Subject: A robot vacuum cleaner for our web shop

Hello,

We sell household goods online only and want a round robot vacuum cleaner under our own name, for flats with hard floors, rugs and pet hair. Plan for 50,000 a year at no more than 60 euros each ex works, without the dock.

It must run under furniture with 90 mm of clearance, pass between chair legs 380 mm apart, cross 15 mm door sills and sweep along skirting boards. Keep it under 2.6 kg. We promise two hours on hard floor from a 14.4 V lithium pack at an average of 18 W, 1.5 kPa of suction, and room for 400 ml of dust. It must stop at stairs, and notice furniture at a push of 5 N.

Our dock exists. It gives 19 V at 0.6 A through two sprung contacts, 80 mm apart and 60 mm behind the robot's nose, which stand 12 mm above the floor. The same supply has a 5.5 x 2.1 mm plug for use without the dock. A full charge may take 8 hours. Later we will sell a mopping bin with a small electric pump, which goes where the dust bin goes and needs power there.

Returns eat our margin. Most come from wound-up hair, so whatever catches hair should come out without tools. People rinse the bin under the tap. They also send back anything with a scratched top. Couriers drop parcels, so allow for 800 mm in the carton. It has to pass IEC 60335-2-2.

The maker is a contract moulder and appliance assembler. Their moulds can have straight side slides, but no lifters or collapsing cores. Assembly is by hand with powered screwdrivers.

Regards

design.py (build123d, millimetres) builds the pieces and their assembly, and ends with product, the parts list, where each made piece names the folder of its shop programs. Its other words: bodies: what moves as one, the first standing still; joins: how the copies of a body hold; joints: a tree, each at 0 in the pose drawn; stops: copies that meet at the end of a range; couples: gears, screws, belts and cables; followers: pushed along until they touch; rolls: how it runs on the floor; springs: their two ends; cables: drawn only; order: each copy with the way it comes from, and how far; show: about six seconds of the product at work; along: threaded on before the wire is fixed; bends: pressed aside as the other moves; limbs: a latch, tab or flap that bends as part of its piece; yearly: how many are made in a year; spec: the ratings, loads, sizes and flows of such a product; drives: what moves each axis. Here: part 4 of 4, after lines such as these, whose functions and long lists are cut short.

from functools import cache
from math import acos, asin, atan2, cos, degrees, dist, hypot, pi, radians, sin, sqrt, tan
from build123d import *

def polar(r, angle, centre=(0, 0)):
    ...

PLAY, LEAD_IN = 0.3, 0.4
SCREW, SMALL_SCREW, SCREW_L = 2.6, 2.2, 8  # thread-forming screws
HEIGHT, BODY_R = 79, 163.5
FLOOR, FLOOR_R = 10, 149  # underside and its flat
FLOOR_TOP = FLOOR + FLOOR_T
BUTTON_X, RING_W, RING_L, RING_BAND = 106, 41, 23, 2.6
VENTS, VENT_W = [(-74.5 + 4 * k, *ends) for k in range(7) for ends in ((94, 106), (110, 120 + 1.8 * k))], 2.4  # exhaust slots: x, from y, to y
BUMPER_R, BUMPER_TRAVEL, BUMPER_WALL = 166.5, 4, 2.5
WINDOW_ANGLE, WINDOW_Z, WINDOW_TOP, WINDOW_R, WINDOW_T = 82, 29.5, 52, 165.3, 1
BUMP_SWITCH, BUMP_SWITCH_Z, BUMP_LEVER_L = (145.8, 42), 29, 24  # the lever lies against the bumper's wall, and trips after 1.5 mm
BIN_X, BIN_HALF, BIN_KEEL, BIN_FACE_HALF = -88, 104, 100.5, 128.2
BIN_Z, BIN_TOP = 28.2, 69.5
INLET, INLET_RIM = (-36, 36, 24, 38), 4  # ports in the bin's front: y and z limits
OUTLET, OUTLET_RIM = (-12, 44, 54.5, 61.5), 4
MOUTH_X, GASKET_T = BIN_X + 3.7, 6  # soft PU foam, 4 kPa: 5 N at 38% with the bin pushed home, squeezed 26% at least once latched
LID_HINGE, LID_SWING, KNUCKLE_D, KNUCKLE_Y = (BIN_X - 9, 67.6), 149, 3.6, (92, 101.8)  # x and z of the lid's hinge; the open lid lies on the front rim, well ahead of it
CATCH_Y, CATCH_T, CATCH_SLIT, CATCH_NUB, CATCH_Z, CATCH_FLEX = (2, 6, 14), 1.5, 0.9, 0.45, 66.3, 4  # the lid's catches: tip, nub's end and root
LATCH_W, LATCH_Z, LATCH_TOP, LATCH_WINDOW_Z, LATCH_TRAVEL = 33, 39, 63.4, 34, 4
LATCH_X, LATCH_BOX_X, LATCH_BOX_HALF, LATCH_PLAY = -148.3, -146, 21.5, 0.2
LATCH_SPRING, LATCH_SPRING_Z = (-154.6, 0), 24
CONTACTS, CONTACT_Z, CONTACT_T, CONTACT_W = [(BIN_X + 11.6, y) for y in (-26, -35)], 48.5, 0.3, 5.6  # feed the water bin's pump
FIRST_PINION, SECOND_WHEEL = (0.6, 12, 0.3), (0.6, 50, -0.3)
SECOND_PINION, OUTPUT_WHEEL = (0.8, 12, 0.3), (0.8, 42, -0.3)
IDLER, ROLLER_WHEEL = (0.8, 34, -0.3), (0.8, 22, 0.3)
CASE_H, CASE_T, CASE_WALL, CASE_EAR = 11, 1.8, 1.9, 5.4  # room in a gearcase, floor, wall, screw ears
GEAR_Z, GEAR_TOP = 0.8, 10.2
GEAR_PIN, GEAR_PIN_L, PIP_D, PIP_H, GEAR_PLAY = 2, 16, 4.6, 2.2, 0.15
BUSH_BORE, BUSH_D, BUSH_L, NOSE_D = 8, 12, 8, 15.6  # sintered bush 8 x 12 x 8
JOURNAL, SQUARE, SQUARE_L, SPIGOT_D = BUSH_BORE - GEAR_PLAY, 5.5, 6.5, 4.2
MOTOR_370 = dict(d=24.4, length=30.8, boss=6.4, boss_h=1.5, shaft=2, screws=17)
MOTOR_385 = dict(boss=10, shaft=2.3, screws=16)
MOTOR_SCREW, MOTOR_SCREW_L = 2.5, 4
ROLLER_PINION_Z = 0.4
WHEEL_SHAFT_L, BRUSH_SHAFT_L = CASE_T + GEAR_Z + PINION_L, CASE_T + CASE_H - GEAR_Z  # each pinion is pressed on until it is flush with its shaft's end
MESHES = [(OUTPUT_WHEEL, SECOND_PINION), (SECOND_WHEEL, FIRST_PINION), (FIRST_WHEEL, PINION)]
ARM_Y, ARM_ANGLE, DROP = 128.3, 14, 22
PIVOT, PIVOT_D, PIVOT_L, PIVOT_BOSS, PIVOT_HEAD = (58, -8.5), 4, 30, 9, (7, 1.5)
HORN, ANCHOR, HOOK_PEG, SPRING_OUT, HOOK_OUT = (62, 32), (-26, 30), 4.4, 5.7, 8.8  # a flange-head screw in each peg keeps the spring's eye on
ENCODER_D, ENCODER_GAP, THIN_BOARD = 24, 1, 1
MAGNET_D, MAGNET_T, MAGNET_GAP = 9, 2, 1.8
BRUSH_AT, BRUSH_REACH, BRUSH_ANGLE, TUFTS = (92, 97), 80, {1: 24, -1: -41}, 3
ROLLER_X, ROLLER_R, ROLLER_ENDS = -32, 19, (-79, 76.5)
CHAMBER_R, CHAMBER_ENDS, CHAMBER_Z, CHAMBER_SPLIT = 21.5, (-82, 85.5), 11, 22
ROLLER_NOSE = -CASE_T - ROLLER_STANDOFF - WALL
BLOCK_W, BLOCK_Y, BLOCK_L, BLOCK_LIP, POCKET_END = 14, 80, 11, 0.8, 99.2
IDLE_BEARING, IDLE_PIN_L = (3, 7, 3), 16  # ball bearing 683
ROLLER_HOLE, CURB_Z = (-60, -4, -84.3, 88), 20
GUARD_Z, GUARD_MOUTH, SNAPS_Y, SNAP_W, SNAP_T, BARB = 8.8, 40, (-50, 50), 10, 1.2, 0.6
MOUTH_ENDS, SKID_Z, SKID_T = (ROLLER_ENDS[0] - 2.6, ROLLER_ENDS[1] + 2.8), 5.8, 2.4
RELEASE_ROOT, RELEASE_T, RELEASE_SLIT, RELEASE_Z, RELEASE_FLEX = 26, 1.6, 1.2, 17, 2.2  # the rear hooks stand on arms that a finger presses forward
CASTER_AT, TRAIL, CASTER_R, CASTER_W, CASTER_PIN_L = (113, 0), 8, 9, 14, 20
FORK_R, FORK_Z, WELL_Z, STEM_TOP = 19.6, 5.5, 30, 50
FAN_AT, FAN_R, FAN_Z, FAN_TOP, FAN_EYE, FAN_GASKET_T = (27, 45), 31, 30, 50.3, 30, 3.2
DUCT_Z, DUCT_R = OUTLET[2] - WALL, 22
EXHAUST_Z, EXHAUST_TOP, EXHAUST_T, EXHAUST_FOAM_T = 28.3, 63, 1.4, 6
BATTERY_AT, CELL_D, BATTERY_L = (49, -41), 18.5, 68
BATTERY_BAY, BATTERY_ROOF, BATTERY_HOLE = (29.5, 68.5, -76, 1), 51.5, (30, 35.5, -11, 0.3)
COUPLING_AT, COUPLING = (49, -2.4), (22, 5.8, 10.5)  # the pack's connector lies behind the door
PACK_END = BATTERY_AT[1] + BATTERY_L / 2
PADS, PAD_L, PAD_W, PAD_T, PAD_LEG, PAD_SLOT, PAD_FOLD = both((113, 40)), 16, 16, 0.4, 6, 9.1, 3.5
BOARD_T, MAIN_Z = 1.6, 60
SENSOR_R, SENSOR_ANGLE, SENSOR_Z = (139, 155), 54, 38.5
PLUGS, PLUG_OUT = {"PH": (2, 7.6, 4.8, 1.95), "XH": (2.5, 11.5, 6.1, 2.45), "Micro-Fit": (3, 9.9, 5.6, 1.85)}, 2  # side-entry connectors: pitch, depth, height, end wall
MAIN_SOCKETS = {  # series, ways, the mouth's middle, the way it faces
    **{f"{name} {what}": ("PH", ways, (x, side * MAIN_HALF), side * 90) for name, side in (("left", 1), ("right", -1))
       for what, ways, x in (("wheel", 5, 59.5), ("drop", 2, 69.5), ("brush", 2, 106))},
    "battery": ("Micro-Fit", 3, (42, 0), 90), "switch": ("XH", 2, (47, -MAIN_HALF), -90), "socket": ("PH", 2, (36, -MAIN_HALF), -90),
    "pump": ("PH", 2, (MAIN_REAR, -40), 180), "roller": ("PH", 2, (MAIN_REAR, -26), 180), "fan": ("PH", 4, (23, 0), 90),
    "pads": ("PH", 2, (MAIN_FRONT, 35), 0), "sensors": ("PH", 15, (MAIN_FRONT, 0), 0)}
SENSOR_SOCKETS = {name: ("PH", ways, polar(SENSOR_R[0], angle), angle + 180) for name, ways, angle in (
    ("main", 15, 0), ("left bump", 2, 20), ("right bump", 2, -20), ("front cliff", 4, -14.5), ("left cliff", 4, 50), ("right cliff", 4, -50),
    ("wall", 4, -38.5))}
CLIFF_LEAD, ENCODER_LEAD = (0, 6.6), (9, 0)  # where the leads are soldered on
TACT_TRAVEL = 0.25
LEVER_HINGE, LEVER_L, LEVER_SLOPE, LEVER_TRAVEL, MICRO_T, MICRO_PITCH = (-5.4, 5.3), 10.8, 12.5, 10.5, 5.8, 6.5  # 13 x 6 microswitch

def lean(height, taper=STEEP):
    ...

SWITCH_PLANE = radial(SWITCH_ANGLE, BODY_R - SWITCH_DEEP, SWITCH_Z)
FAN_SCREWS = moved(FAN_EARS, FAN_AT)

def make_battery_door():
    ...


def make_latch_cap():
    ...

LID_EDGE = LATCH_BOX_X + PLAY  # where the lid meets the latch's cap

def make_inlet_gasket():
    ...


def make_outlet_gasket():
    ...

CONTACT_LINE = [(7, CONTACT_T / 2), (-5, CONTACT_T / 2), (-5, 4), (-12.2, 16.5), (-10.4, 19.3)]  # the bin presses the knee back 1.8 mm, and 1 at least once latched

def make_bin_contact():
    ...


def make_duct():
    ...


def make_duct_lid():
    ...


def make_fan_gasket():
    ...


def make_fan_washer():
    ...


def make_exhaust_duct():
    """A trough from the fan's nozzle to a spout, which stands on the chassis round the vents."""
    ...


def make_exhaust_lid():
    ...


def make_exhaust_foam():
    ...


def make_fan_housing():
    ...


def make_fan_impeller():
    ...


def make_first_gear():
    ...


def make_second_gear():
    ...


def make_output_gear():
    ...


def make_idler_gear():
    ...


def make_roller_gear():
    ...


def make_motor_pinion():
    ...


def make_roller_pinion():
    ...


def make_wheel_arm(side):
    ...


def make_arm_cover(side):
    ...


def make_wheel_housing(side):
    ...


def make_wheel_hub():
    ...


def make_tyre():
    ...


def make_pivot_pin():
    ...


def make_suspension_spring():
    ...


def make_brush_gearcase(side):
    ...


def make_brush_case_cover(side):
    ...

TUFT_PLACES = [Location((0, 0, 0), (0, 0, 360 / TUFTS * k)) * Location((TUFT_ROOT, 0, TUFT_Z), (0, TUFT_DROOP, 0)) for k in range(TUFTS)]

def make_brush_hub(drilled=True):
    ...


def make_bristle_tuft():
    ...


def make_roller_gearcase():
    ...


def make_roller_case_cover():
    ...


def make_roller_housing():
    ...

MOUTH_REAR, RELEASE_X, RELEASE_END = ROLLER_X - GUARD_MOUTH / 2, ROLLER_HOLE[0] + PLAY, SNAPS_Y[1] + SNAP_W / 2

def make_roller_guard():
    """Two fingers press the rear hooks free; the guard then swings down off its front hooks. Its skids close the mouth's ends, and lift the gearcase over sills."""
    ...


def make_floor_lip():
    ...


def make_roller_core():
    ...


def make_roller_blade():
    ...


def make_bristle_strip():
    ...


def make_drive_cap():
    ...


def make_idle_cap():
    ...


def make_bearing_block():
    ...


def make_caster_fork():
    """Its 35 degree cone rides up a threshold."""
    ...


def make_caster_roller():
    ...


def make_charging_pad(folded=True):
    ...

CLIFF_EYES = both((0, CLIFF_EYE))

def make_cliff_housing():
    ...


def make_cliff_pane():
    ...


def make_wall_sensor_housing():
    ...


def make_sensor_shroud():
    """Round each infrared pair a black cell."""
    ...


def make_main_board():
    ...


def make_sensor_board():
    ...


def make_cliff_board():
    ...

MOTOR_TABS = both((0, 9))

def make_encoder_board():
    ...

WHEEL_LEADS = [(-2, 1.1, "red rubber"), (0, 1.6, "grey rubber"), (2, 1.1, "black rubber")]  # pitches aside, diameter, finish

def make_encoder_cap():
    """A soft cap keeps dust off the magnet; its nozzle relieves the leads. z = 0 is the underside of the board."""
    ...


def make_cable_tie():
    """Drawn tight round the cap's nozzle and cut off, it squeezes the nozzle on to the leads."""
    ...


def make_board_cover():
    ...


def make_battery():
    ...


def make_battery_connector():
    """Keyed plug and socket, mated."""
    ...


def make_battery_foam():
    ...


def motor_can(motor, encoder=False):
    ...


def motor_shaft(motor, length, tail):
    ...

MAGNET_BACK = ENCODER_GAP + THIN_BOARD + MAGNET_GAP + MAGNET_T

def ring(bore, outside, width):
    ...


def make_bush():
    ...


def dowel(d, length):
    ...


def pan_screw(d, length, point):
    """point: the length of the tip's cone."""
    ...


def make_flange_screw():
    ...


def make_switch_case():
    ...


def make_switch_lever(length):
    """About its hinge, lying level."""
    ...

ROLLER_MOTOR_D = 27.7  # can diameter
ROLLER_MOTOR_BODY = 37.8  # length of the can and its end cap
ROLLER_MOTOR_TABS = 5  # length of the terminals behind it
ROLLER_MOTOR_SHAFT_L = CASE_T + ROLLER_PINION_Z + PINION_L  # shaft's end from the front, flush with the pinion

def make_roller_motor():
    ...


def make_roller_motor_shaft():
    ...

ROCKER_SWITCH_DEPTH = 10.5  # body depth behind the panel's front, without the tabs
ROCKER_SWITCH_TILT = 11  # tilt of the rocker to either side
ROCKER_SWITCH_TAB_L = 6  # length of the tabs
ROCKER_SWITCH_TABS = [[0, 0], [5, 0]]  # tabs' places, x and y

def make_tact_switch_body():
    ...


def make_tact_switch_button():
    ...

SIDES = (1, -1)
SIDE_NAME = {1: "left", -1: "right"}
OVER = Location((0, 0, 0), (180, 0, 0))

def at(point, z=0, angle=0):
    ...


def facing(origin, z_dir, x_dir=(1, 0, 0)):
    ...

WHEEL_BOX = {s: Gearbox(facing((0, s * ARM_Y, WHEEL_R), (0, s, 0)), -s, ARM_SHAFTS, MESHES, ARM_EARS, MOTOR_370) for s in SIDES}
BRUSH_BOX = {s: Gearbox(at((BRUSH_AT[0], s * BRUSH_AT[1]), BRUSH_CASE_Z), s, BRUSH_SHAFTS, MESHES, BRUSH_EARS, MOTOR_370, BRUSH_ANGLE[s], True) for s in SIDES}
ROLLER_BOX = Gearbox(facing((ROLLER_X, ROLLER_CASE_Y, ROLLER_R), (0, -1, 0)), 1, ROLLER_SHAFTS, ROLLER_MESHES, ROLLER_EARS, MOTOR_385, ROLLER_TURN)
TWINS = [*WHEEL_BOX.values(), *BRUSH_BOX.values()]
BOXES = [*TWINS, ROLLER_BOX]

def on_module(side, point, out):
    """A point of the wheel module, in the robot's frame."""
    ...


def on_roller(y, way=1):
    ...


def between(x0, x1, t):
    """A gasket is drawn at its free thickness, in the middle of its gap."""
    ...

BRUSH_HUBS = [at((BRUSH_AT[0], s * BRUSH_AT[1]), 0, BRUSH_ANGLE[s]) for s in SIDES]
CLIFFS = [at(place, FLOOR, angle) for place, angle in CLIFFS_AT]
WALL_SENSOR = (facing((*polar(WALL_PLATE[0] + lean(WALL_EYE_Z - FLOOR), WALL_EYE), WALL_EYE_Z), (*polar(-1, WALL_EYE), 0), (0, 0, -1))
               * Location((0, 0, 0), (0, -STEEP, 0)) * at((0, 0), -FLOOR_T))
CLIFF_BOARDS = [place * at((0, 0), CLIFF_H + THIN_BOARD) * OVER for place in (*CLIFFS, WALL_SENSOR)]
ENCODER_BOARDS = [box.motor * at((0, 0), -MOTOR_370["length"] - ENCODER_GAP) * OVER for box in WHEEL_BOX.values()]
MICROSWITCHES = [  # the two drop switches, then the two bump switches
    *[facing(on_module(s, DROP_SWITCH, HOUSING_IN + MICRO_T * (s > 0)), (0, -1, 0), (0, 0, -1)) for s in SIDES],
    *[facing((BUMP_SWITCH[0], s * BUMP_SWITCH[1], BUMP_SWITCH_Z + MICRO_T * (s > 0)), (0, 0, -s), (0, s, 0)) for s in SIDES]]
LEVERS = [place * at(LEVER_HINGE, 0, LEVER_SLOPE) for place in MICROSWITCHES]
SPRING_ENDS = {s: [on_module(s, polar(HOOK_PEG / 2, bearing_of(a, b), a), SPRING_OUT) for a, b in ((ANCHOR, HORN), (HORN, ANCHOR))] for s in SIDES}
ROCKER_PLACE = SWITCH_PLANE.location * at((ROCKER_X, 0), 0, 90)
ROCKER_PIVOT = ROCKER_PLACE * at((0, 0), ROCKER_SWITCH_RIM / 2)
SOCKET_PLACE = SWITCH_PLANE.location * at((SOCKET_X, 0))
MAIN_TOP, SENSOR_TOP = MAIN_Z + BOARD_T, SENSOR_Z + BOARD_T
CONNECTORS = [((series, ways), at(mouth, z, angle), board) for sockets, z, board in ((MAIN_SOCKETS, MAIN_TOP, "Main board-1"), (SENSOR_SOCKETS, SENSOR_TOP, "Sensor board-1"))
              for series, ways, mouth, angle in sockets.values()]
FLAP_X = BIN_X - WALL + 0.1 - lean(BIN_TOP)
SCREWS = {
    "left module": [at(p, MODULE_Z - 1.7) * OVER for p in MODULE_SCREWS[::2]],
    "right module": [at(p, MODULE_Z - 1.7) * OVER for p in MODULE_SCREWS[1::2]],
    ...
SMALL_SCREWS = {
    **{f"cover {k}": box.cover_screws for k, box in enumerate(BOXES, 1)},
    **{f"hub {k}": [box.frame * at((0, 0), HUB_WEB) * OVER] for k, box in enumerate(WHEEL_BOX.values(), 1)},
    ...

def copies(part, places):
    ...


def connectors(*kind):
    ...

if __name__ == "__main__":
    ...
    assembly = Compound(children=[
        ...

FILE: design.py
        Location() * make_latch_cap(),  # Latch cap-1
        between(BIN_X, MOUTH_X, GASKET_T) * make_inlet_gasket(),  # Inlet gasket-1
        between(BIN_X, MOUTH_X, GASKET_T) * make_outlet_gasket(),  # Outlet gasket-1
        *copies(make_bin_contact(), [at(p, CONTACT_Z) for p in CONTACTS]),  # Bin contact
        WHEEL_BOX[1].frame * make_wheel_housing(1),  # Left wheel housing-1
        WHEEL_BOX[-1].frame * make_wheel_housing(-1),  # Right wheel housing-1
        WHEEL_BOX[1].frame * make_wheel_arm(1),  # Left wheel arm-1
        WHEEL_BOX[-1].frame * make_wheel_arm(-1),  # Right wheel arm-1
        WHEEL_BOX[1].frame * make_arm_cover(1),  # Left arm cover-1
        WHEEL_BOX[-1].frame * make_arm_cover(-1),  # Right arm cover-1
        *copies(make_wheel_hub(), [box.gear(0) for box in WHEEL_BOX.values()]),  # Wheel hub
        *copies(make_tyre(), [box.gear(0) for box in WHEEL_BOX.values()]),  # Tyre
        *copies(motor_can(MOTOR_370, True), [box.motor for box in WHEEL_BOX.values()]),  # Wheel motor
        *copies(motor_shaft(MOTOR_370, WHEEL_SHAFT_L, MAGNET_BACK), [box.motor for box in WHEEL_BOX.values()]),  # Wheel motor shaft
        *copies(make_encoder_board(), ENCODER_BOARDS),  # Encoder board
        *copies(make_encoder_cap(), ENCODER_BOARDS),  # Encoder cap
        *copies(make_cable_tie(), ENCODER_BOARDS),  # Cable tie
        *copies(ring(MOTOR_370["shaft"] + 0.04, MAGNET_D, MAGNET_T), [box.motor * at((0, 0), -MOTOR_370["length"] - MAGNET_BACK) for box in WHEEL_BOX.values()]),  # Encoder magnet
        *copies(make_pivot_pin(), [*[facing(on_module(s, PIVOT, CASE_H + CASE_T + 0.2), (0, s, 0)) for s in SIDES], at(CASTER_AT, STEM_TOP + 0.2)]),  # Pivot pin
        *copies(make_suspension_spring(), [facing(a, Vector(b) - Vector(a), (0, 1, 0)) for a, b in SPRING_ENDS.values()]),  # Suspension spring
        *copies(make_output_gear(), [box.gear(0) for box in TWINS]),  # Output gear
        *copies(make_second_gear(), [*[box.gear(1, GEAR_TOP) * OVER for box in TWINS], ROLLER_BOX.gear(2, GEAR_Z)]),  # Second gear
        *copies(make_first_gear(), [box.gear(2, GEAR_Z) for box in TWINS]),  # First gear
        *copies(make_motor_pinion(), [box.gear(3, GEAR_Z) for box in TWINS]),  # Motor pinion
        *copies(dowel(GEAR_PIN, GEAR_PIN_L), [place for box in BOXES for place in box.pins]),  # Gear pin
        *copies(make_bush(), [*[box.gear(0, -CASE_T - BUSH_L) for box in TWINS], ROLLER_BOX.gear(0, ROLLER_NOSE)]),  # Bush
        BRUSH_BOX[1].frame * make_brush_gearcase(1),  # Left brush gearcase-1
        BRUSH_BOX[-1].frame * make_brush_gearcase(-1),  # Right brush gearcase-1
        BRUSH_BOX[1].frame * make_brush_case_cover(1),  # Left brush case cover-1
        BRUSH_BOX[-1].frame * make_brush_case_cover(-1),  # Right brush case cover-1
        *copies(motor_can(MOTOR_370), [box.motor for box in BRUSH_BOX.values()]),  # Brush motor
        *copies(motor_shaft(MOTOR_370, BRUSH_SHAFT_L, -3), [box.motor for box in BRUSH_BOX.values()]),  # Brush motor shaft
        *copies(make_brush_hub(), BRUSH_HUBS),  # Brush hub
        *copies(make_bristle_tuft(), [hub * place for hub in BRUSH_HUBS for place in TUFT_PLACES]),  # Bristle tuft
        Location() * make_roller_housing(),  # Roller housing-1
        ROLLER_BOX.frame * make_roller_gearcase(),  # Roller gearcase-1
        ROLLER_BOX.frame * make_roller_case_cover(),  # Roller case cover-1
        ROLLER_BOX.gear(0) * make_roller_gear(),  # Roller gear-1
        ROLLER_BOX.gear(1) * make_idler_gear(),  # Idler gear-1
        ROLLER_BOX.gear(3, ROLLER_PINION_Z) * make_roller_pinion(),  # Roller pinion-1
        ROLLER_BOX.motor * make_roller_motor(),  # Roller motor-1
        ROLLER_BOX.motor * make_roller_motor_shaft(),  # Roller motor shaft-1
        on_roller(ROLLER_ENDS[0]) * make_roller_core(),  # Roller core-1
        *copies(make_roller_blade(), [on_roller(ROLLER_ENDS[0]) * at((0, 0), 0, a) for a in (90, 270)]),  # Roller blade
        *copies(make_bristle_strip(), [on_roller(ROLLER_ENDS[0]) * at((0, 0), 0, a) for a in (0, 180)]),  # Bristle strip
        on_roller(ROLLER_ENDS[0]) * make_drive_cap(),  # Drive cap-1
        on_roller(ROLLER_ENDS[1], -1) * make_idle_cap(),  # Idle cap-1
        on_roller(BLOCK_Y + IDLE_BEARING[2] + 0.5, -1) * dowel(IDLE_BEARING[0], IDLE_PIN_L),  # Idle pin-1
        on_roller(BLOCK_Y) * ring(IDLE_BEARING[0], 4.3, IDLE_BEARING[2]),  # Bearing inner ring-1
        on_roller(BLOCK_Y) * ring(4.4, *IDLE_BEARING[1:]),  # Bearing outer ring-1
        on_roller(BLOCK_Y) * make_bearing_block(),  # Bearing block-1
        Location() * make_roller_guard(),  # Roller guard-1
        Plane.XZ.offset(PLAY - MOUTH_ENDS[1]).location * make_floor_lip(),  # Floor lip-1
        at(CASTER_AT) * make_caster_fork(),  # Caster fork-1
        facing((CASTER_AT[0] - TRAIL, 0, CASTER_R), (0, 1, 0)) * make_caster_roller(),  # Caster roller-1
        facing((CASTER_AT[0] - TRAIL, -CASTER_PIN_L / 2, CASTER_R), (0, 1, 0)) * dowel(GEAR_PIN, CASTER_PIN_L),  # Caster pin-1
        at(FAN_AT, FAN_Z) * make_fan_housing(),  # Fan-1
        at(FAN_AT, FAN_Z) * make_fan_impeller(),  # Fan impeller-1
        *copies(make_fan_washer(), [at(p, FAN_Z - 1) for p in FAN_SCREWS]),  # Fan washer
        at(FAN_AT, DUCT_Z - FAN_GASKET_T) * make_fan_gasket(),  # Fan gasket-1
        Location() * make_exhaust_duct(),  # Exhaust duct-1
        Location((0, 0, EXHAUST_TOP)) * make_exhaust_lid(),  # Exhaust lid-1
        Location((0, 0, FLOOR_TOP)) * make_exhaust_foam(),  # Exhaust foam-1
        Location() * make_duct(),  # Duct-1
        Location((0, 0, OUTLET[3])) * make_duct_lid(),  # Duct lid-1
        at(BATTERY_AT, FLOOR_TOP) * make_battery(),  # Battery-1
        at(COUPLING_AT, FLOOR_TOP) * make_battery_connector(),  # Battery connector-1
        at(BATTERY_AT, BATTERY_ROOF - 3) * make_battery_foam(),  # Battery foam-1
        Location((0, 0, FLOOR)) * make_battery_door(),  # Battery door-1
        *copies(make_charging_pad(), [at(p, FLOOR) for p in PADS]),  # Charging pad
        *copies(make_cliff_housing(), CLIFFS),  # Cliff housing
        *copies(make_cliff_pane(), [place * at(eye) for place in CLIFFS for eye in CLIFF_EYES]),  # Cliff pane
        WALL_SENSOR * make_wall_sensor_housing(),  # Wall sensor housing-1
        *copies(make_cliff_board(), CLIFF_BOARDS),  # Cliff board
        Location((0, 0, MAIN_Z)) * make_main_board(),  # Main board-1
        Location() * make_board_cover(),  # Board cover-1
        Location((0, 0, SENSOR_Z)) * make_sensor_board(),  # Sensor board-1
        Location() * make_sensor_shroud(),  # Sensor shroud-1
        Location((BUTTON_X, 0, MAIN_TOP)) * make_tact_switch_body(),  # Tact switch-1
        Location((BUTTON_X, 0, MAIN_TOP)) * make_tact_switch_button(),  # Tact plunger-1
        *copies(make_switch_case(), MICROSWITCHES[:2]),  # Microswitch
        *copies(make_switch_lever(LEVER_L), LEVERS[:2]),  # Microswitch lever
        *copies(make_switch_case(), MICROSWITCHES[2:]),  # Bump switch
        *copies(make_switch_lever(BUMP_LEVER_L), LEVERS[2:]),  # Bump switch lever
        *connectors("PH", 2),  # PH connector 2 way
        *connectors("PH", 4),  # PH connector 4 way
        *connectors("PH", 5),  # PH connector 5 way
        *connectors("PH", 15),  # PH connector 15 way
        *connectors("XH", 2),  # XH connector 2 way
        *connectors("Micro-Fit", 3),  # Micro-Fit connector 3 way
        *copies(pan_screw(SCREW, SCREW_L, 2), [place for group in SCREWS.values() for place in group]),  # Screw
        *copies(pan_screw(SMALL_SCREW, SCREW_L, 1.7), [place for group in SMALL_SCREWS.values() for place in group]),  # Small screw
        *copies(make_flange_screw(), [facing(on_module(s, peg, HOOK_OUT), (0, s, 0)) for s in SIDES for peg in (ANCHOR, HORN)]),  # Flange screw
        *copies(pan_screw(MOTOR_SCREW, MOTOR_SCREW_L, 0.3), [place for box in BOXES for place in box.motor_screws]),  # Motor screw
    ])


# ---------------------------------------------------------------- product
def made(name, material, finish, **more):
    return {name: {"folder": name.lower().replace(" ", "_"), "material": material, "finish": finish, **more}}


def bought(name, sold_as, material=None, finish=None, grams=None, **more):
    known = {"material": material, "finish": finish, "grams": grams, **more}
    return {name: {"bought": sold_as, **{key: value for key, value in known.items() if value}}}


def motor(name, sold_as, grams, size, shaft_grams=1):
    threads = [{"male": False, "d": MOTOR_SCREW, "pitch": 0.45, "from": [s * size["screws"] / 2, 0, 0], "to": [s * size["screws"] / 2, 0, -3]} for s in SIDES]
    return bought(name, sold_as, "steel", "zinc steel", grams, threads=threads) | bought(f"{name} shaft", sold_as, "steel", "steel", shaft_grams)


def numbered(name, *numbers):
    return [f"{name}-{k}" for k in numbers]


def screws(key, name="Screw"):
    groups = SCREWS if name == "Screw" else SMALL_SCREWS
    keys = [group for group, places in groups.items() for _ in places]
    return [f"{name}-{k}" for k, group in enumerate(keys, 1) if group == key]


def small_screws(key):
    return screws(key, "Small screw")


def sockets_on(board):
    return [f"{kind[0]} connector {kind[1]} way-{sum(c[0] == kind for c in CONNECTORS[:k + 1])}" for k, (kind, _, on) in enumerate(CONNECTORS) if on == board]


def hinge(name, on, point, axis, **more):
    return {"name": name, "type": "hinge", "on": on, "moves": name, "at": list(point), "axis": list(axis), **more}


def slide(name, on, point, axis, travel, **more):
    return {"name": name, "type": "slide", "on": on, "moves": name, "at": list(point), "axis": list(axis), "range": [0, travel], **more}


def put(names, way=None, travel=None, **more):
    return {"put": [names] if isinstance(names, str) else names, **({"from": list(way), "travel": travel} if way else {}), **more}


def group(name, *steps):
    return {"group": name, "steps": list(steps)}


def back(way):
    return [-v for v in way]


BLACK, GLOSS, SMOKED, WHITE = "#1d1d1f plastic", "#17171a plastic", "#2b2622 plastic", "#e8e6df plastic"
ACETAL, EPDM = "acetal (POM)", "rubber EPDM"
UP, DOWN, FORE, AFT, LEFT, RIGHT = (0, 0, 1), (0, 0, -1), (1, 0, 0), (-1, 0, 0), (0, 1, 0), (0, -1, 0)
OUTWARD = tuple(SWITCH_PLANE.z_dir)
EYE_HOUSINGS = [*numbered("Cliff housing", 1, 2, 3), "Wall sensor housing-1"]

pieces = {}
for entry in (
        made("Chassis", "ABS V0", BLACK), made("Top cover", "ABS", BLACK), made("Top plate", "ABS", GLOSS), made("Silver panel", "ABS", "#d4d5d8 paint"),
        made("Front inlay", "PC", "#24242e plastic"), made("Light ring", "PC", "#ece8ff plastic"), made("Button", "ABS", "#24242e plastic"),
        made("Switch housing", "ABS", BLACK), made("Bumper", "ABS", BLACK), made("Bumper window", "PC", "#100c0e plastic"), made("Bumper rubber", EPDM, "black rubber"),
        made("Bumper strip", "ABS", BLACK), made("Leaf spring", "stainless spring steel 301", "stainless steel", flexible=True),
        made("Bin", "ABS", SMOKED), made("Bin lid", "ABS", SMOKED), made("Filter cover", "ABS", SMOKED), made("Latch cap", "ABS", SMOKED), made("Latch", "ABS", "#0a9cc0 plastic"),
        made("Latch spring", "stainless steel 304", "stainless steel"), *[made(name, EPDM, "grey rubber") for name in ("Lid seal", "Filter seal", "Inlet flap")],
        *[made(name, "foam", "#3a3a3a rubber") for name in ("Filter foam", "Filter gasket", "Inlet gasket", "Outlet gasket", "Fan gasket", "Exhaust foam", "Battery foam")],
        made("Bin contact", "phosphor bronze", "nickel", flexible=True), made("Charging pad", "brass C260", "nickel", set=True),
        *[made(f"{side} {name}", "ABS", BLACK) for side in ("Left", "Right") for name in ("wheel housing", "wheel arm", "brush gearcase")],
        *[made(f"{side} {name}", "PA6", BLACK) for side in ("Left", "Right") for name in ("arm cover", "brush case cover")], made("Encoder cap", "TPU", "black rubber"),
        made("Wheel hub", "ABS", BLACK), made("Tyre", "TPU", "#55575a rubber"), made("Pivot pin", "cold-heading steel C10C", "zinc steel"),
        made("Suspension spring", "spring steel", "steel"), made("Output gear", ACETAL, WHITE), made("Second gear", "PA6", "#d9d2b4 plastic"), made("First gear", ACETAL, WHITE),
        made("Motor pinion", "brass C360", "brass"), made("Roller pinion", "brass C360", "brass"), made("Idler gear", ACETAL, WHITE), made("Roller gear", "PA6", "#d9d2b4 plastic"),
        made("Brush hub", "TPU", BLACK), made("Roller housing", "ABS", BLACK), made("Roller gearcase", "ABS", BLACK), made("Roller case cover", ACETAL, BLACK),
        made("Roller core", "ABS", "#77797d plastic"), made("Roller blade", EPDM, "#55575a rubber"), made("Drive cap", "ABS", BLACK), made("Idle cap", "ABS", BLACK),
        made("Bearing block", "TPU", "#55575a rubber"), made("Roller guard", "ABS", BLACK), made("Floor lip", EPDM, "#55575a rubber"),
        made("Caster fork", ACETAL, BLACK), made("Caster roller", "PA6", WHITE), made("Fan washer", EPDM, "black rubber"), made("Duct", "ABS", BLACK), made("Duct lid", "ABS", BLACK),
        made("Battery door", "ABS V0", BLACK), made("Board cover", "PP", "#d8dcd6 plastic"), made("Exhaust duct", "ABS", BLACK), made("Exhaust lid", "ABS", BLACK),
        *[made(name, "ABS", BLACK) for name in ("Cliff housing", "Wall sensor housing", "Sensor shroud")], made("Cliff pane", "PC", "#100c0e plastic"),
        *[made(f"{name} board", "FR4", "green") for name in ("Main", "Sensor", "Cliff", "Encoder")],
        motor("Wheel motor", f"small brushed DC motor 370, 12 V, 4800 rpm, with rear shaft, ordered with a knurled {WHEEL_SHAFT_L:g} mm shaft", 50, MOTOR_370),
        motor("Brush motor", f"small brushed DC motor 370, 12 V, 9000 rpm, ordered with a knurled {BRUSH_SHAFT_L:g} mm shaft", 50, MOTOR_370),
        motor("Roller motor", f"brushed DC motor, 385 size, 12 V, 9500 rpm, ordered with a {ROLLER_MOTOR_SHAFT_L:g} mm shaft", 75.2, MOTOR_385, 0.48),
        bought("Fan", "brushless DC fan motor with centrifugal impeller and driver, 14.4 V 22 W, 18400 rpm", "PBT", BLACK, 85),
        bought("Fan impeller", "brushless DC fan motor with centrifugal impeller and driver, 14.4 V 22 W, 18400 rpm", "PBT", WHITE, 12),
        bought("Battery", "lithium-ion pack 4S1P 18650, 14.4 V 2600 mAh, with 8 A protection board, fuse and thermistor", "lithium cells", "#1f5fc0 plastic", 195),
        bought("Battery connector", "Micro-Fit 3.0 wire-to-wire connector, keyed plug and socket, 3 way, 5 A", "pa66", "black plastic", 1.2),
        bought("HEPA filter", "pleated HEPA filter in a frame with a pull tab, 95 x 37 x 8", "paper", "white plastic", 7),
        bought("Bristle tuft", "nylon bristle tuft 68 mm", "PA6", "#77787c plastic", 0.5, flexible=True),
        bought("Bristle strip", "nylon strip brush on a T back, 155 mm", "PA6", "#303032 plastic", 3, flexible=True),
        bought("Encoder magnet", "ferrite ring magnet 9 x 2 x 2, 8 poles", "ferrite", "#333333 plastic", 0.6),
        bought("Cable tie", "cable tie 2.5 x 100, nylon, 80 N", "pa66", "white plastic", 0.2, flexible=True),
        bought("Bush", "sintered bronze bush 8 x 12 x 8", "sintered bronze", "bronze", 3.3),
        bought("Power switch", "rectangular rocker switch 15 x 10.5, cut-out 13.5 x 8.5, 1-pole, 3 A", "pa66", "black plastic", 1.4),
        bought("Rocker", "rectangular rocker switch 15 x 10.5, cut-out 13.5 x 8.5, 1-pole, 3 A", "pa66", "black plastic", 0.5),
        bought("Microswitch", "subminiature microswitch with lever, 13 x 6, 3 A", "pbt", "black plastic", 0.5),
        bought("Microswitch lever", "subminiature microswitch with lever, 13 x 6, 3 A", "stainless steel 301", "stainless steel", 0.1),
        bought("Bump switch", "subminiature microswitch with long lever, 13 x 6, 3 A", "pbt", "black plastic", 0.5),
        bought("Bump switch lever", "subminiature microswitch with long lever, 13 x 6, 3 A", "stainless steel 301", "stainless steel", 0.2),
        bought("Tact switch", "tactile switch 6 x 6 x 9.5, surface mount, 1.6 N", "pa6", "black plastic", 0.25),
        bought("Tact plunger", "tactile switch 6 x 6 x 9.5, surface mount, 1.6 N", "pom", "black plastic", 0.1),
        *[bought(f"{series} connector {ways} way", f"{series} side-entry header with keyed plug, {ways} way, {amps} A", "pa66", "white plastic", round(0.08 * amps * ways, 1))
          for series, amps, sizes in (("PH", 2, (2, 4, 5, 15)), ("XH", 3, (2,)), ("Micro-Fit", 5, (3,))) for ways in sizes],
        bought("Charge socket", "JACK 5.5x2.1", finish="black plastic"), bought("Socket nut", "ISO4035 M8x1"),
        bought("Bearing inner ring", "BEARING 683"), bought("Bearing outer ring", "BEARING 683"),
        bought("Gear pin", "ISO2338 2x16"), bought("Caster pin", "ISO2338 2x20"), bought("Idle pin", "ISO2338 3x16"),
        bought("Hinge pin", "grooved pin 1.5 x 10, stainless steel, ISO 8745", "stainless steel 303", "stainless steel", 0.14),
        bought("Flange screw", "thread-forming screw 2.2 x 8 with a 7 mm flange head", "steel", "zinc steel", 0.45,
               threads=[{"male": True, "d": SMALL_SCREW, "pitch": -0.98, "from": [0, 0, 0], "to": [0, 0, -SCREW_L]}]),
        bought("Screw", "TAPPING 2.6x8"), bought("Small screw", "TAPPING 2.2x8"), bought("Motor screw", "ISO7045 M2.5x4")):  # motor screws go in with thread lock, 2.2 of the 3 mm that the motors allow
    pieces |= entry

bodies = {
    "chassis": ["Chassis-1"],
    "bumper": ["Bumper-1", "Bumper window-1", "Bumper rubber-1", "Bumper strip-1", *small_screws("bumper")],
    "bin": ["Bin-1", "Inlet flap-1", "Latch cap-1", "Latch spring-1"],
    "lid": ["Bin lid-1", "Lid seal-1", "Filter cover-1", "Filter foam-1", "HEPA filter-1", *numbered("Filter seal", 1, 2), "Filter gasket-1", *numbered("Hinge pin", 1, 2)],
    "latch": ["Latch-1"], "button": ["Button-1", "Tact plunger-1"], "rocker": ["Rocker-1"], "fan": ["Fan impeller-1"],
    "caster": ["Caster fork-1", "Caster pin-1", "Pivot pin-3"], "caster roller": ["Caster roller-1"],
    "roller": ["Roller gear-1", "Roller core-1", "Drive cap-1", "Idle cap-1", "Idle pin-1", "Bearing inner ring-1", *numbered("Roller blade", 1, 2), *numbered("Bristle strip", 1, 2)],
    "roller idler": ["Idler gear-1"], "roller second gear": ["Second gear-5"], "roller rotor": ["Roller motor shaft-1", "Roller pinion-1"]}
joints = [
    slide("bumper", "chassis", (BUMPER_R, 0, WINDOW_TOP), AFT, BUMPER_TRAVEL),  # struck on one side it also yaws about its nose guide
    slide("bin", "chassis", (BIN_X, 0, BIN_Z), AFT, 95, comes_out=True, after={"latch": LATCH_TRAVEL}),
    hinge("lid", "bin", (LID_HINGE[0], 0, LID_HINGE[1]), LEFT, range=[0, LID_SWING], holds_by=["Bin lid-1", "Latch cap-1"],
          after={"latch": LATCH_TRAVEL, "bin": 95, "left catch": CATCH_FLEX, "right catch": CATCH_FLEX}),
    slide("latch", "bin", (LATCH_X, 0, LATCH_TOP), DOWN, LATCH_TRAVEL),
    slide("button", "chassis", (BUTTON_X, 0, HEIGHT), DOWN, TACT_TRAVEL),
    hinge("rocker", "chassis", ROCKER_PIVOT.position, back(SWITCH_PLANE.x_dir), range=[-2 * ROCKER_SWITCH_TILT, 0], holds_by=["Rocker-1", "Power switch-1"]),
    hinge("fan", "chassis", (*FAN_AT, FAN_Z), UP),
    hinge("caster", "chassis", (*CASTER_AT, WELL_Z), UP),
    hinge("caster roller", "caster", (CASTER_AT[0] - TRAIL, 0, CASTER_R), LEFT),
    *[hinge(name, "chassis", ROLLER_BOX.axis(k), LEFT) for k, name in enumerate(("roller", "roller idler", "roller second gear", "roller rotor"))]]
joins = [  # welds are ultrasonic
    *[[name, "Top cover-1", "glue"] for name in ("Top plate-1", "Silver panel-1", "Front inlay-1", "Light ring-1")],
    ["Button-1", "Tact plunger-1", "press"], ["Tact switch-1", "Main board-1", "solder"], ["Power switch-1", "Switch housing-1", "snap"],
    ["Bumper window-1", "Bumper-1", "glue"], ["Bumper rubber-1", "Bumper-1", "glue"],
    ["Latch cap-1", "Bin-1", "weld"], ["Inlet flap-1", "Bin-1", "glue"], ["Lid seal-1", "Bin lid-1", "glue"], *[[name, "Bin lid-1", "press"] for name in numbered("Hinge pin", 1, 2)],
    ["Filter gasket-1", "Bin lid-1", "glue"], ["Filter seal-1", "HEPA filter-1", "glue"], ["Filter seal-2", "Filter cover-1", "glue"],
    *[[name, "Bin lid-1", "press"] for name in numbered("Filter seal", 1, 2)],  # the filter and its cover are pushed in by hand, and stay by the friction of their seals
    ["Inlet gasket-1", "Roller housing-1", "glue"], ["Outlet gasket-1", "Duct-1", "glue"], ["Fan gasket-1", "Duct-1", "glue"], ["Exhaust foam-1", "Chassis-1", "glue"],
    ["Duct lid-1", "Duct-1", "weld"], ["Battery foam-1", "Chassis-1", "glue"], ["Floor lip-1", "Roller guard-1", "glue"], ["Roller guard-1", "Chassis-1", "snap"],
    ["Drive cap-1", "Roller core-1", "glue"], ["Idle cap-1", "Roller core-1", "glue"], ["Idle pin-1", "Idle cap-1", "glue"], ["Bearing inner ring-1", "Idle pin-1", "press"],
    ["Bearing outer ring-1", "Bearing block-1", "press"], ["Roller pinion-1", "Roller motor shaft-1", "press"],
    ["Pivot pin-3", "Caster fork-1", "press"], ["Caster pin-1", "Caster fork-1", "snap"], ["Sensor shroud-1", "Sensor board-1", "glue"],
    *[[name, "Chassis-1", "stake"] for name in numbered("Charging pad", 1, 2)],  # their legs are folded over
    *[[name, "Chassis-1", "glue"] for name in EYE_HOUSINGS + numbered("Bump switch", 1, 2)],
    *[[f"Cliff board-{k}", name, "glue"] for k, name in enumerate(EYE_HOUSINGS, 1)],
    *[[f"Cliff pane-{k + 1}", EYE_HOUSINGS[k // 2], "glue"] for k in range(2 * len(CLIFFS))],
    *[[name, board, "solder"] for board in ("Main board-1", "Sensor board-1") for name in sockets_on(board)]]
couples = [
    {"follows": "roller idler", "drive": "roller", "ratio": -ROLLER_WHEEL[1] / IDLER[1], "between": ["Idler gear-1", "Roller gear-1"]},
    {"follows": "roller second gear", "drive": "roller idler", "ratio": -IDLER[1] / SECOND_PINION[1], "between": ["Second gear-5", "Idler gear-1"]},
    {"follows": "roller rotor", "drive": "roller second gear", "ratio": -SECOND_WHEEL[1] / FIRST_PINION[1], "between": ["Roller pinion-1", "Second gear-5"]}]
stops = [
    {"joint": "bumper", "at": 0, "between": ["Bumper-1", "Chassis-1"]}, {"joint": "bumper", "at": BUMPER_TRAVEL, "between": ["Bumper-1", "Chassis-1"]},
    {"joint": "bin", "at": 0, "between": ["Bin-1", "Chassis-1"]}, *[{"joint": "lid", "at": angle, "between": ["Bin lid-1", "Bin-1"]} for angle in (0, LID_SWING)],
    {"joint": "latch", "at": 0, "between": ["Latch-1", "Latch cap-1"]}, {"joint": "latch", "at": LATCH_TRAVEL, "between": ["Latch-1", "Bin-1"]}]

springs = [{"copy": "Latch spring-1", "from": ["bin", [*LATCH_SPRING, LATCH_SPRING_Z]], "to": ["latch", [*LATCH_SPRING, LATCH_Z]]}]
drives = [  # torque at the running current and at the limit listed with the rails, through the gears at 0.9 a mesh
    {"joint": "roller", "by": ["Roller motor-1", "Roller motor shaft-1"], "rated": 0.044, "peak": 0.12, "speed": 6200},
    {"joint": "fan", "by": ["Fan-1", "Fan impeller-1"], "rated": 0.0075, "peak": 0.012, "speed": 110400}]
limbs = [{"name": "flap", "of": "Inlet flap-1", "box": [[INLET[0] - 3, INLET[2] - 2, -0.5], [INLET[1] + 3, INLET[3], 1]],
          "at": [FLAP_X + lean(INLET[3]) - 0.25, 0, INLET[3]], "axis": list(LEFT), "range": [0, 70]}]
followers, modules = [], []


def flex_arm(name, piece, xs, root, tip, zs, flex):
    """An arm along y that bends forward about its root."""
    return {"name": name, "of": piece, "box": [[xs[0], min(root, tip), zs[0]], [xs[1], max(root, tip), zs[1]]],
            "at": [xs[1] - 1, root, zs[1]], "axis": list(UP if tip < root else DOWN), "range": [0, flex]}


def gearbox_steps(k, case, cover, motor_name, out):
    """Builds gearbox k, whose cover faces out."""
    shaft = motor_name.replace("-", " shaft-")
    pins, motor_screws = numbered("Gear pin", 2 * k - 1, 2 * k), numbered("Motor screw", 2 * k - 1, 2 * k)
    pinion = "Roller pinion-1" if k == 5 else f"Motor pinion-{k}"
    gears = ["Second gear-5", "Idler gear-1", "Roller gear-1"] if k == 5 else [f"First gear-{k}", f"Output gear-{k}", f"Second gear-{k}"]
    joins.extend([[name, case, "press"] for name in (*pins, f"Bush-{k}")])
    start = [put(case), put(f"Bush-{k}", back(out), 12), put(pins, out, 16)]
    train_steps, close = [put(name, out, 30) for name in gears], put(small_screws(f"cover {k}"), out, 12)
    if motor_name.startswith("Brush"):
        top = group(f"brush motor {k}", put(cover), put([motor_name, shaft], out, 15), put(motor_screws, back(out), 8), put(pinion, back(out), 10))
        return [*start, *train_steps, top, put(f"@brush motor {k}", out, 20), close]
    return [*start, put([motor_name, shaft], back(out), 25), put(motor_screws, out, 16), put(pinion, out, 15), *train_steps, put(cover, out, 10), close]


def gear_train(k, box, name, on, axis, output):
    """Bodies, hinges and couples of one of the four like gear trains."""
    names = [name, f"{name} second gear", f"{name} first gear", f"{name} rotor"]
    gears = [f"{gear}-{k}" for gear in ("Output gear", "Second gear", "First gear", "Motor pinion")]
    shaft = f"{'Wheel' if k < 3 else 'Brush'} motor shaft-{2 - k % 2}"
    bodies.update(zip(names, ([gears[0], *output], gears[1:2], gears[2:3], [gears[3], shaft])))
    joints.extend(hinge(joint, on, box.axis(n), axis) for n, joint in enumerate(names))
    couples.extend({"follows": names[n + 1], "drive": names[n], "ratio": -a[1] / b[1], "between": [gears[n + 1], gears[n]]} for n, (a, b) in enumerate(MESHES))
    joins.append([gears[3], shaft, "press"])


for k, side in enumerate(SIDES, 1):
    name, out = SIDE_NAME[side], (0, side, 0)
    housing, arm, cover, case, case_cover = (f"{name.title()} {piece}-1" for piece in ("wheel housing", "wheel arm", "arm cover", "brush gearcase", "brush case cover"))
    tufts = numbered("Bristle tuft", *range(TUFTS * (k - 1) + 1, TUFTS * k + 1))
    bodies[f"{name} arm"] = [arm, cover, f"Wheel motor-{k}", f"Encoder board-{k}", f"Encoder cap-{k}", f"Cable tie-{k}", f"Bush-{k}", *numbered("Gear pin", 2 * k - 1, 2 * k),
                             *numbered("Motor screw", 2 * k - 1, 2 * k), *small_screws(f"cover {k}"), f"Flange screw-{2 * k}"]
    joints.append(hinge(f"{name} arm", "chassis", on_module(side, PIVOT, 0), RIGHT, range=[0, DROP], lifted=True))
    gear_train(k, WHEEL_BOX[side], f"{name} wheel", f"{name} arm", LEFT, [f"Wheel hub-{k}", f"Tyre-{k}", *small_screws(f"hub {k}")])
    gear_train(k + 2, BRUSH_BOX[side], f"{name} brush", "chassis", UP, [f"Brush hub-{k}", *tufts, small_screws("brushes")[k - 1]])
    bodies[f"{name} wheel rotor"].append(f"Encoder magnet-{k}")
    for n, what, lever, striker in ((k, "drop", f"Microswitch lever-{k}", arm), (k + 2, "bump", f"Bump switch lever-{k}", "Bumper-1")):
        bodies[f"{name} {what} lever"] = [lever]
        joints.append(hinge(f"{name} {what} lever", "chassis", LEVERS[n - 1].position, -Plane(LEVERS[n - 1]).z_dir, range=[0, LEVER_TRAVEL]))
        followers.append({"joint": f"{name} {what} lever", "between": [lever, striker], "toward": -1})
    limbs += [flex_arm(f"{name} catch", "Bin lid-1", (LATCH_BOX_X - 1, LID_EDGE + CATCH_T + 0.3), side * CATCH_Y[2], side * (CATCH_Y[0] - 1), (CATCH_Z - 0.2, BIN_TOP + 0.2), CATCH_FLEX),
              flex_arm(f"{name} release", "Roller guard-1", (RELEASE_X - 2, RELEASE_X + RELEASE_T + 0.3), side * RELEASE_ROOT, side * (RELEASE_END + 0.5), (GUARD_Z - 0.2, CURB_Z + 4), RELEASE_FLEX)]
    joins += [[f"Tyre-{k}", f"Wheel hub-{k}", "overmould"], [f"Encoder board-{k}", f"Wheel motor-{k}", "solder"], [f"Encoder magnet-{k}", f"Wheel motor shaft-{k}", "glue"],
              [f"Pivot pin-{k}", housing, "press"], [f"Microswitch-{k}", housing, "glue"], [f"Encoder cap-{k}", f"Wheel motor-{k}", "press"], [f"Brush hub-{k}", f"Output gear-{k + 2}", "press"],
              [f"Cable tie-{k}", f"Encoder cap-{k}", "clamp"], *[[tuft, f"Brush hub-{k}", "press"] for tuft in tufts]]
    stops += [{"joint": f"{name} arm", "at": angle, "between": [arm, housing]} for angle in (0, DROP)]
    springs.append({"copy": f"Suspension spring-{k}", "from": ["chassis", SPRING_ENDS[side][0]], "to": [f"{name} arm", SPRING_ENDS[side][1]]})
    drives += [{"joint": f"{name} wheel", "by": [f"Wheel motor-{k}", f"Wheel motor shaft-{k}"], "rated": 0.1, "peak": 0.45, "speed": 450},
               {"joint": f"{name} brush", "by": [f"Brush motor-{k}", f"Brush motor shaft-{k}"], "rated": 0.04, "peak": 0.24, "speed": 860}]
    modules += [
        group(f"{name} wheel drive", *gearbox_steps(k, arm, cover, f"Wheel motor-{k}", out), put(f"Encoder board-{k}", back(out), 10), put(f"Encoder magnet-{k}", back(out), 5),
              group(f"{name} wheel", put(f"Wheel hub-{k}"), put(f"Tyre-{k}", in_place="poured")),  # the tyre is injected over its hub
              put(f"@{name} wheel", back(out), 25), put(small_screws(f"hub {k}"), back(out), 12)),
        group(f"{name} wheel module", put(housing), put([f"Microswitch-{k}", f"Microswitch lever-{k}"], out, 35), put(f"@{name} wheel drive", out, 55), put(f"Pivot pin-{k}", out, 35),
              put(f"Suspension spring-{k}", out, 10), put(numbered("Flange screw", 2 * k - 1, 2 * k), out, 12), put(f"Encoder cap-{k}", back(out), 12), put(f"Cable tie-{k}", in_place="tied")),
        group(f"{name} brush drive", *gearbox_steps(k + 2, case, case_cover, f"Brush motor-{k}", UP)),
        group(f"{name} brush", put(f"Brush hub-{k}"), *[put(tuft, Plane(BRUSH_HUBS[k - 1] * place).x_dir, 15) for tuft, place in zip(tufts, TUFT_PLACES)])]

robot_steps = [
    put("Chassis-1"), put(numbered("Charging pad", 1, 2), DOWN, 10), *[put(f"@cliff sensor {k}", UP, 70) for k in (1, 2, 3)],
    put("@caster", DOWN, 30), put("Pivot pin-3", UP, 35), put("Leaf spring-1", UP, 50), put(screws("leaf"), UP, 12),
    *[put([f"Bump switch-{k}", f"Bump switch lever-{k}"], UP, 50) for k in (1, 2)], put("@switch unit", UP, 50), put(screws("switch housing"), UP, 12),
    put("@left brush drive", UP, 75), put("@right brush drive", UP, 75), put(screws("brush cases"), UP, 12),
    put("@roller module", UP, 75), put(screws("roller housing"), UP, 12),
    put("Exhaust foam-1", UP, 65), put("Exhaust duct-1", UP, 65), put(numbered("Fan washer", 1, 2, 3), UP, 50), put(["Fan-1", "Fan impeller-1"], UP, 60), put(screws("fan"), UP, 12),
    put("Exhaust lid-1", UP, 25), put(screws("exhaust"), UP, 12),
    *[step for name in SIDE_NAME.values() for step in (put(f"@{name} wheel module", UP, 80), put(screws(f"{name} module"), DOWN, 12))],
    put("@wall sensor", UP, 40), put("@duct", UP, 30), put(screws("duct"), UP, 12),
    put(["Inlet gasket-1", "Outlet gasket-1"], AFT, 95), put(numbered("Bin contact", 1, 2), path=[[0, 0, 1], [8, 0, 0], [0, 0, 30]]), put(small_screws("contacts"), UP, 12),
    put("@sensor board", UP, 40), put(screws("sensor board") + small_screws("sensor board"), UP, 12),
    put("@main board", UP, 25), put(screws("main board"), UP, 12), put("Board cover-1", UP, 20), put(screws("board cover"), UP, 12), put("Button-1", UP, 10),
    put("@top", UP, 60), put(screws("top cover"), DOWN, 60), put("@bumper", path=[[0, 0, 3.2], [60, 0, 0]]), put("Bumper strip-1", DOWN, 30), put(small_screws("bumper"), DOWN, 12),
    put("Battery foam-1", DOWN, 45), put("Battery-1", DOWN, 45), put("Battery connector-1", DOWN, 15), put("Battery door-1", DOWN, 15), put(screws("door"), DOWN, 12),
    put("@roller", path=[[0, SQUARE_L - 0.5, 0], [0, 0, -45]]), put("@guard", DOWN, 25), put("@left brush", DOWN, 15), put("@right brush", DOWN, 15), put(small_screws("brushes"), DOWN, 12),
    put("Top plate-1", UP, 5), put("Silver panel-1", UP, 8), put("Front inlay-1", UP, 8)]
order = [
    *modules,
    group("roller drive", *gearbox_steps(5, "Roller gearcase-1", "Roller case cover-1", "Roller motor-1", RIGHT)),
    group("roller module", put("Roller housing-1"), put("@roller drive", RIGHT, 55), put(small_screws("roller drive"), LEFT, 12)),
    group("roller", put("Roller core-1"), put(numbered("Roller blade", 1, 2) + numbered("Bristle strip", 1, 2), LEFT, 160), put("Drive cap-1", RIGHT, 15), put("Idle cap-1", LEFT, 15),
          put("Idle pin-1", LEFT, 20), put(["Bearing inner ring-1", "Bearing outer ring-1"], LEFT, 6), put("Bearing block-1", LEFT, 8)),
    group("guard", put("Roller guard-1"), put("Floor lip-1", DOWN, 10)),
    group("caster wheel", put("Caster roller-1"), put("Caster pin-1", LEFT, 30)), group("caster", put("Caster fork-1"), put("@caster wheel", DOWN, 20)),
    group("switch unit", put("Switch housing-1"), put(["Power switch-1", "Rocker-1"], OUTWARD, 25), put("Charge socket-1", OUTWARD, 20), put("Socket nut-1", back(OUTWARD), 15)),
    *[group(f"cliff sensor {k}", put(f"Cliff housing-{k}"), put(numbered("Cliff pane", 2 * k - 1, 2 * k), DOWN, 5), put(f"Cliff board-{k}", UP, 5)) for k in (1, 2, 3)],
    group("wall sensor", put("Wall sensor housing-1"), put("Cliff board-4", Plane(WALL_SENSOR).z_dir, 5)),
    group("duct", put("Duct-1"), put("Duct lid-1", UP, 5), put("Fan gasket-1", DOWN, 5)),
    group("main board", put("Main board-1"), put(sockets_on("Main board-1"), UP, 10), put(["Tact switch-1", "Tact plunger-1"], UP, 10)),
    group("sensor board", put("Sensor board-1"), put(sockets_on("Sensor board-1"), UP, 10), put("Sensor shroud-1", UP, 15)),
    group("top", put("Top cover-1"), put("Light ring-1", DOWN, 60)),
    group("bumper", put("Bumper-1"), put("Bumper window-1", FORE, 30), put("Bumper rubber-1", DOWN, 10)),
    group("filter", put("HEPA filter-1"), put("Filter seal-1", UP, 15)),
    group("filter cover", put("Filter cover-1"), put("Filter seal-2", DOWN, 16)),
    group("lid", put("Bin lid-1"), put("Lid seal-1", DOWN, 30), put("Filter gasket-1", FORE, 5), put("Filter foam-1", UP, 30), put("@filter", UP, 30), put("@filter cover", UP, 20)),
    group("bin", put("Bin-1"), put("Inlet flap-1", path=[[-8, 0, 0], [0, 0, 50]]), put("Latch spring-1", UP, 50), put("Latch-1", UP, 35), put("Latch cap-1", UP, 10),
          put("@lid", UP, 60, turn={"at": [LID_HINGE[0], 0, LID_HINGE[1]], "axis": list(LEFT), "angle": 90}), put("Hinge pin-1", LEFT, 15), put("Hinge pin-2", RIGHT, 15)),
    group("robot", *robot_steps),
    put("@bin"), put("@robot", FORE, 100, aside={"Latch-1": [0, 0, -LATCH_TRAVEL]})]  # it is the bin that slides in, and its tongue's ramp that presses the latch down


def point_on(place, *point):
    return (place * Location(point)).position


def lead(d, finish, corners, moving=None):
    """A lead in straight runs, with bends of three diameters. Its last run may lie on a moving body."""
    corners = [Vector(c) for c in corners]
    ways = [(b - a).normalized() for a, b in zip(corners, corners[1:])]
    through = [(corners[0], ways[0])]
    for corner, before, after in zip(corners[1:], ways, ways[1:]):
        reach = 3.05 * d * tan(radians(before.get_angle(after) / 2))
        through += [(corner - before * reach, before), (corner + after * reach, after)]
    through.append((corners[-1], ways[-1]))
    return {"d": d, "finish": finish, "through": [[moving if moving and k >= len(through) - 2 else "chassis", [round(v, 2) for v in p], [round(v, 3) for v in way]]
                                                  for k, (p, way) in enumerate(through)]}


def plug(name, out=0, aside=0):
    """A point on the line along which a lead leaves its plug, so many pitches aside."""
    (series, _, mouth, angle), z = (MAIN_SOCKETS[name], MAIN_TOP) if name in MAIN_SOCKETS else (SENSOR_SOCKETS[name], SENSOR_TOP)
    return point_on(at(mouth, z, angle), PLUG_OUT + out, aside * PLUGS[series][0], PLUGS[series][2] / 2)


def wires(name, out, corners, ends, d=1.1):
    """Single wires side by side from a plug; each has its own last corners."""
    for k, (end, colour) in enumerate(zip(ends, ("red", "black", "yellow", "blue"))):
        aside = k - (len(ends) - 1) / 2
        shift = plug(name, 1.4 * aside, aside) - plug(name)
        yield lead(d, f"{colour} rubber", [plug(name, 0, aside), plug(name, out, aside), *[Vector(c) + shift for c in corners], *end])


def onto(place, terminal, way):
    """The last run to a terminal, in its part's coordinates."""
    return [point_on(place, *(Vector(terminal) + way)), point_on(place, *terminal)]


def switch_tabs(n, normally_closed=False):
    """The common terminal, and the normally open or normally closed one."""
    return [point_on(MICROSWITCHES[n], x, -5, MICRO_T / 2) for x in (-5.08, 5.08 * normally_closed)]


def coupling_wire(end, k):
    """Wire k leaves this end of the pack's connector, and turns up the bay."""
    (x, y), length, z = COUPLING_AT, COUPLING[0], FLOOR_TOP + COUPLING[2] / 2 + (1 - k) * PLUGS["Micro-Fit"][0]
    return x + end * (length / 2 + 4.1 + 1.5 * k), y, z, x + end * length / 2


wall_pad = tuple(point_on(CLIFF_BOARDS[3], *CLIFF_LEAD, -0.8))
LEAD_Z, SLEEVE = MAIN_TOP + PLUGS["PH"][2] / 2, "#303030 rubber"
# Rails. VBAT: the pack, 14.4 V (16.8 full), by the battery wires (plus, minus, thermistor), their 5 A connectors and a 6.3 A fuse.
#   In normal cleaning it gives 1.2 A: fan 4.7 W, roller 5.4, wheels 3.1, side brushes 3.1, electronics 1, so 2.1 hours. Full suction on carpet takes 2.8 A.
#   The limits below add up to 5.0 A at the pack.
#   VSYS: VBAT behind a 15 A MOSFET whose gate the rocker works, by the switch wires; it feeds all motors, so the rocker cuts every drive. The 12 V motors are pulsed to 12 V.
#   VIN: 19 V 0.6 A from the floor pads or the socket, by their wires and a diode each, to a charger chip. It needs no controller: it trickles a flat pack,
#   then gives 0.5 A up to 16.8 V within 1%, and stops by the thermistor.
#   +3V3: step-down converter, 0.6 A, fed by diodes from VSYS, pads and socket, for the controller, gyroscope, Wi-Fi and all sensors.
# Wheel motors (0.13 A running): one H-bridge each, limited to 0.48 A; by a wire pair, beside the 3-core lead of the Hall encoder.
# Side brush motors (0.13 A running, cut off at 0.5 A), roller motor (0.45 A on hard floor, 0.8 on carpet, cut off after 2 s over 1 A and at once at 2 A)
#   and the water bin's pump: one low-side MOSFET, flyback diode and resetting fuse each, by their wire pairs; the motors have a shunt each.
# Fan (0.33 A, 1.6 at full suction): its own driver; supply, PWM and speed pulses by the four fan wires.
# Drop switches: controller inputs, by wire pairs; they open when a wheel drops, so a broken wire stops the robot too.
# Bump switches (wire pairs), cliff sensors and wall sensor (4-core leads) go to the sensor board, and with its infrared pairs by the flat cable to the controller.
cables = [
    lead(1, "white rubber", [plug("sensors"), plug("sensors", 6), plug("main", 7), plug("main")]),
    *wires("fan", 5, [(15, 9, 50), (15, 11, 22)], [[(*polar(14, angle, FAN_AT), 22)] for angle in (260, 252, 244, 236)]),
    lead(1.6, SLEEVE, [plug("front cliff"), plug("front cliff", 9), (124, -33, 22), (138.2, -33, 22), (138.2, -17, 22), *onto(CLIFF_BOARDS[0], (*CLIFF_LEAD, 0), (0, 0, -6.5))]),
    lead(1.6, SLEEVE, [plug("wall"), plug("wall", 7), (95, -92, 52), (76, -128, 52), (68.5, -143, 52), (*wall_pad[:2], 52), wall_pad]),
    *wires("battery", 4.5, [], [[(plug("battery", 0, k - 1).X, 6.5, 55.6), (x, y, 55.6), (x, y, z), (end, y, z)] for k in range(3) for x, y, z, end in [coupling_wire(-1, k)]], 1.3),
    *[lead(1.3, f"{colour} rubber", [(end, y, z), (x, y, z), (x, y, FLOOR_TOP + CELL_D), (x, PACK_END, FLOOR_TOP + CELL_D)])
      for k, colour in enumerate(("red", "black", "yellow")) for x, y, z, end in [coupling_wire(1, k)]],
    *wires("pads", 5, [(129, 35, 54), (102, 32, 54)], [[(x - PAD_SLOT - 2, y, 52), (x - PAD_SLOT - 2, y, FLOOR_TOP + PAD_T)] for x, y in PADS[::-1]]),
    *wires("switch", 24, [(-52, -76, LEAD_Z), (-52, -110, 50)], [onto(ROCKER_PLACE, (x, y, -ROCKER_SWITCH_DEPTH - ROCKER_SWITCH_TAB_L), (0, 0, -6)) for x, y in ROCKER_SWITCH_TABS], 1.3),
    *wires("socket", 18, [(-57, -70, LEAD_Z), (-57, -100, 58), (-44, -118, 54)], [onto(SOCKET_PLACE, (0, y, -13), (0, 0, -6)) for y in (0, 2.4)]),
    *wires("pump", 50, [], [[(x + 14, y, CONTACT_Z + 0.8), (x + CONTACT_LINE[0][0], y, CONTACT_Z + 0.8)] for x, y in CONTACTS]),
    *wires("roller", 7, [], [onto(ROLLER_BOX.motor, (s * ROLLER_MOTOR_D * 0.33, 0, -ROLLER_MOTOR_BODY - ROLLER_MOTOR_TABS), (0, 0, -12)) for s in SIDES], 1.3)]
for k, side in enumerate(SIDES):
    name = SIDE_NAME[side]
    tabs = [point_on(BRUSH_BOX[side].motor, x, y, -MOTOR_370["length"] - 2.2) for x, y in MOTOR_TABS]
    cables += [
        *[lead(d, finish, [plug(f"{name} wheel", 0, aside), plug(f"{name} wheel", 7, aside), (40 - side * aside * 2, side * 68, 66),
                           *onto(ENCODER_BOARDS[k], (ENCODER_LEAD[0], aside * PLUGS["PH"][0], THIN_BOARD), (0, 0, 15))], f"{name} arm") for aside, d, finish in WHEEL_LEADS],
        lead(1.6, SLEEVE, [plug(f"{name} cliff"), plug(f"{name} cliff", 9), (74.4, side * 106, 42.5), *onto(CLIFF_BOARDS[k + 1], (*CLIFF_LEAD, 0), (0, 0, -27))]),
        *wires(f"{name} drop", 41, [(33, side * 93, LEAD_Z)], [[(33, side * 101.8, z), tab] for z, tab in zip((65.4, 61), switch_tabs(k, True))]),
        *wires(f"{name} bump", 5, [(124, side * 45, 32)], [[tab - (7, 0, 0), tab] for tab in switch_tabs(k + 2)]),
        *wires(f"{name} brush", 5, [], [[(101, tab.Y + side * 3, tab.Z), tab] for tab in tabs])]

product = {
    "name": "Robot vacuum cleaner",
    "yearly": 50000,
    "pieces": pieces,
    "bodies": bodies,
    "joins": joins,
    "joints": joints,
    "stops": stops,
    "couples": couples,
    "followers": followers,
    "springs": springs,
    "bends": [["Leaf spring-1", "Bumper-1"], *[[f"Bristle tuft-{k + 1}", f"Tyre-{k // TUFTS + 1}"] for k in range(2 * TUFTS)]],
    "limbs": limbs,
    "rolls": {"along": list(FORE), "wheels": [["left wheel", "Tyre-1"], ["right wheel", "Tyre-2"], ["caster roller", "Caster roller-1"]]},
    "drives": drives,
    "cables": cables,
    "order": order,
    "show": [
        {"move": {"button": TACT_TRAVEL}, "seconds": 0.2},
        {"move": {"button": 0}, "light": True, "seconds": 0.3},
        {"move": {"roll": 350, "left brush": -720, "right brush": 720, "roller": 1080, "fan": -1440}, "seconds": 2.6, "steady": True},
        {"move": {"bumper": BUMPER_TRAVEL}, "seconds": 0.3},
        {"move": {"bumper": 0, "roll": 200, "caster": 180, "left brush": -1080, "right brush": 1080, "roller": 1620, "fan": -2160}, "seconds": 1.4},
        {"move": {"latch": LATCH_TRAVEL}, "seconds": 0.3},
        {"move": {"bin": 80}, "seconds": 0.9}],
    "spec": {"size": [335, 335, HEIGHT], "grams": 2300, "volts": 14.4, "watts": 18, "run_hours": 2,
             "flows": [{"of": "air", "bar": 0.015, "in": [ROLLER_X + 15, 0, CHAMBER_Z], "out": [VENTS[7][0], sum(VENTS[7][1:]) / 2, FLOOR + 1], "open": {"flap": 70}}]},
}
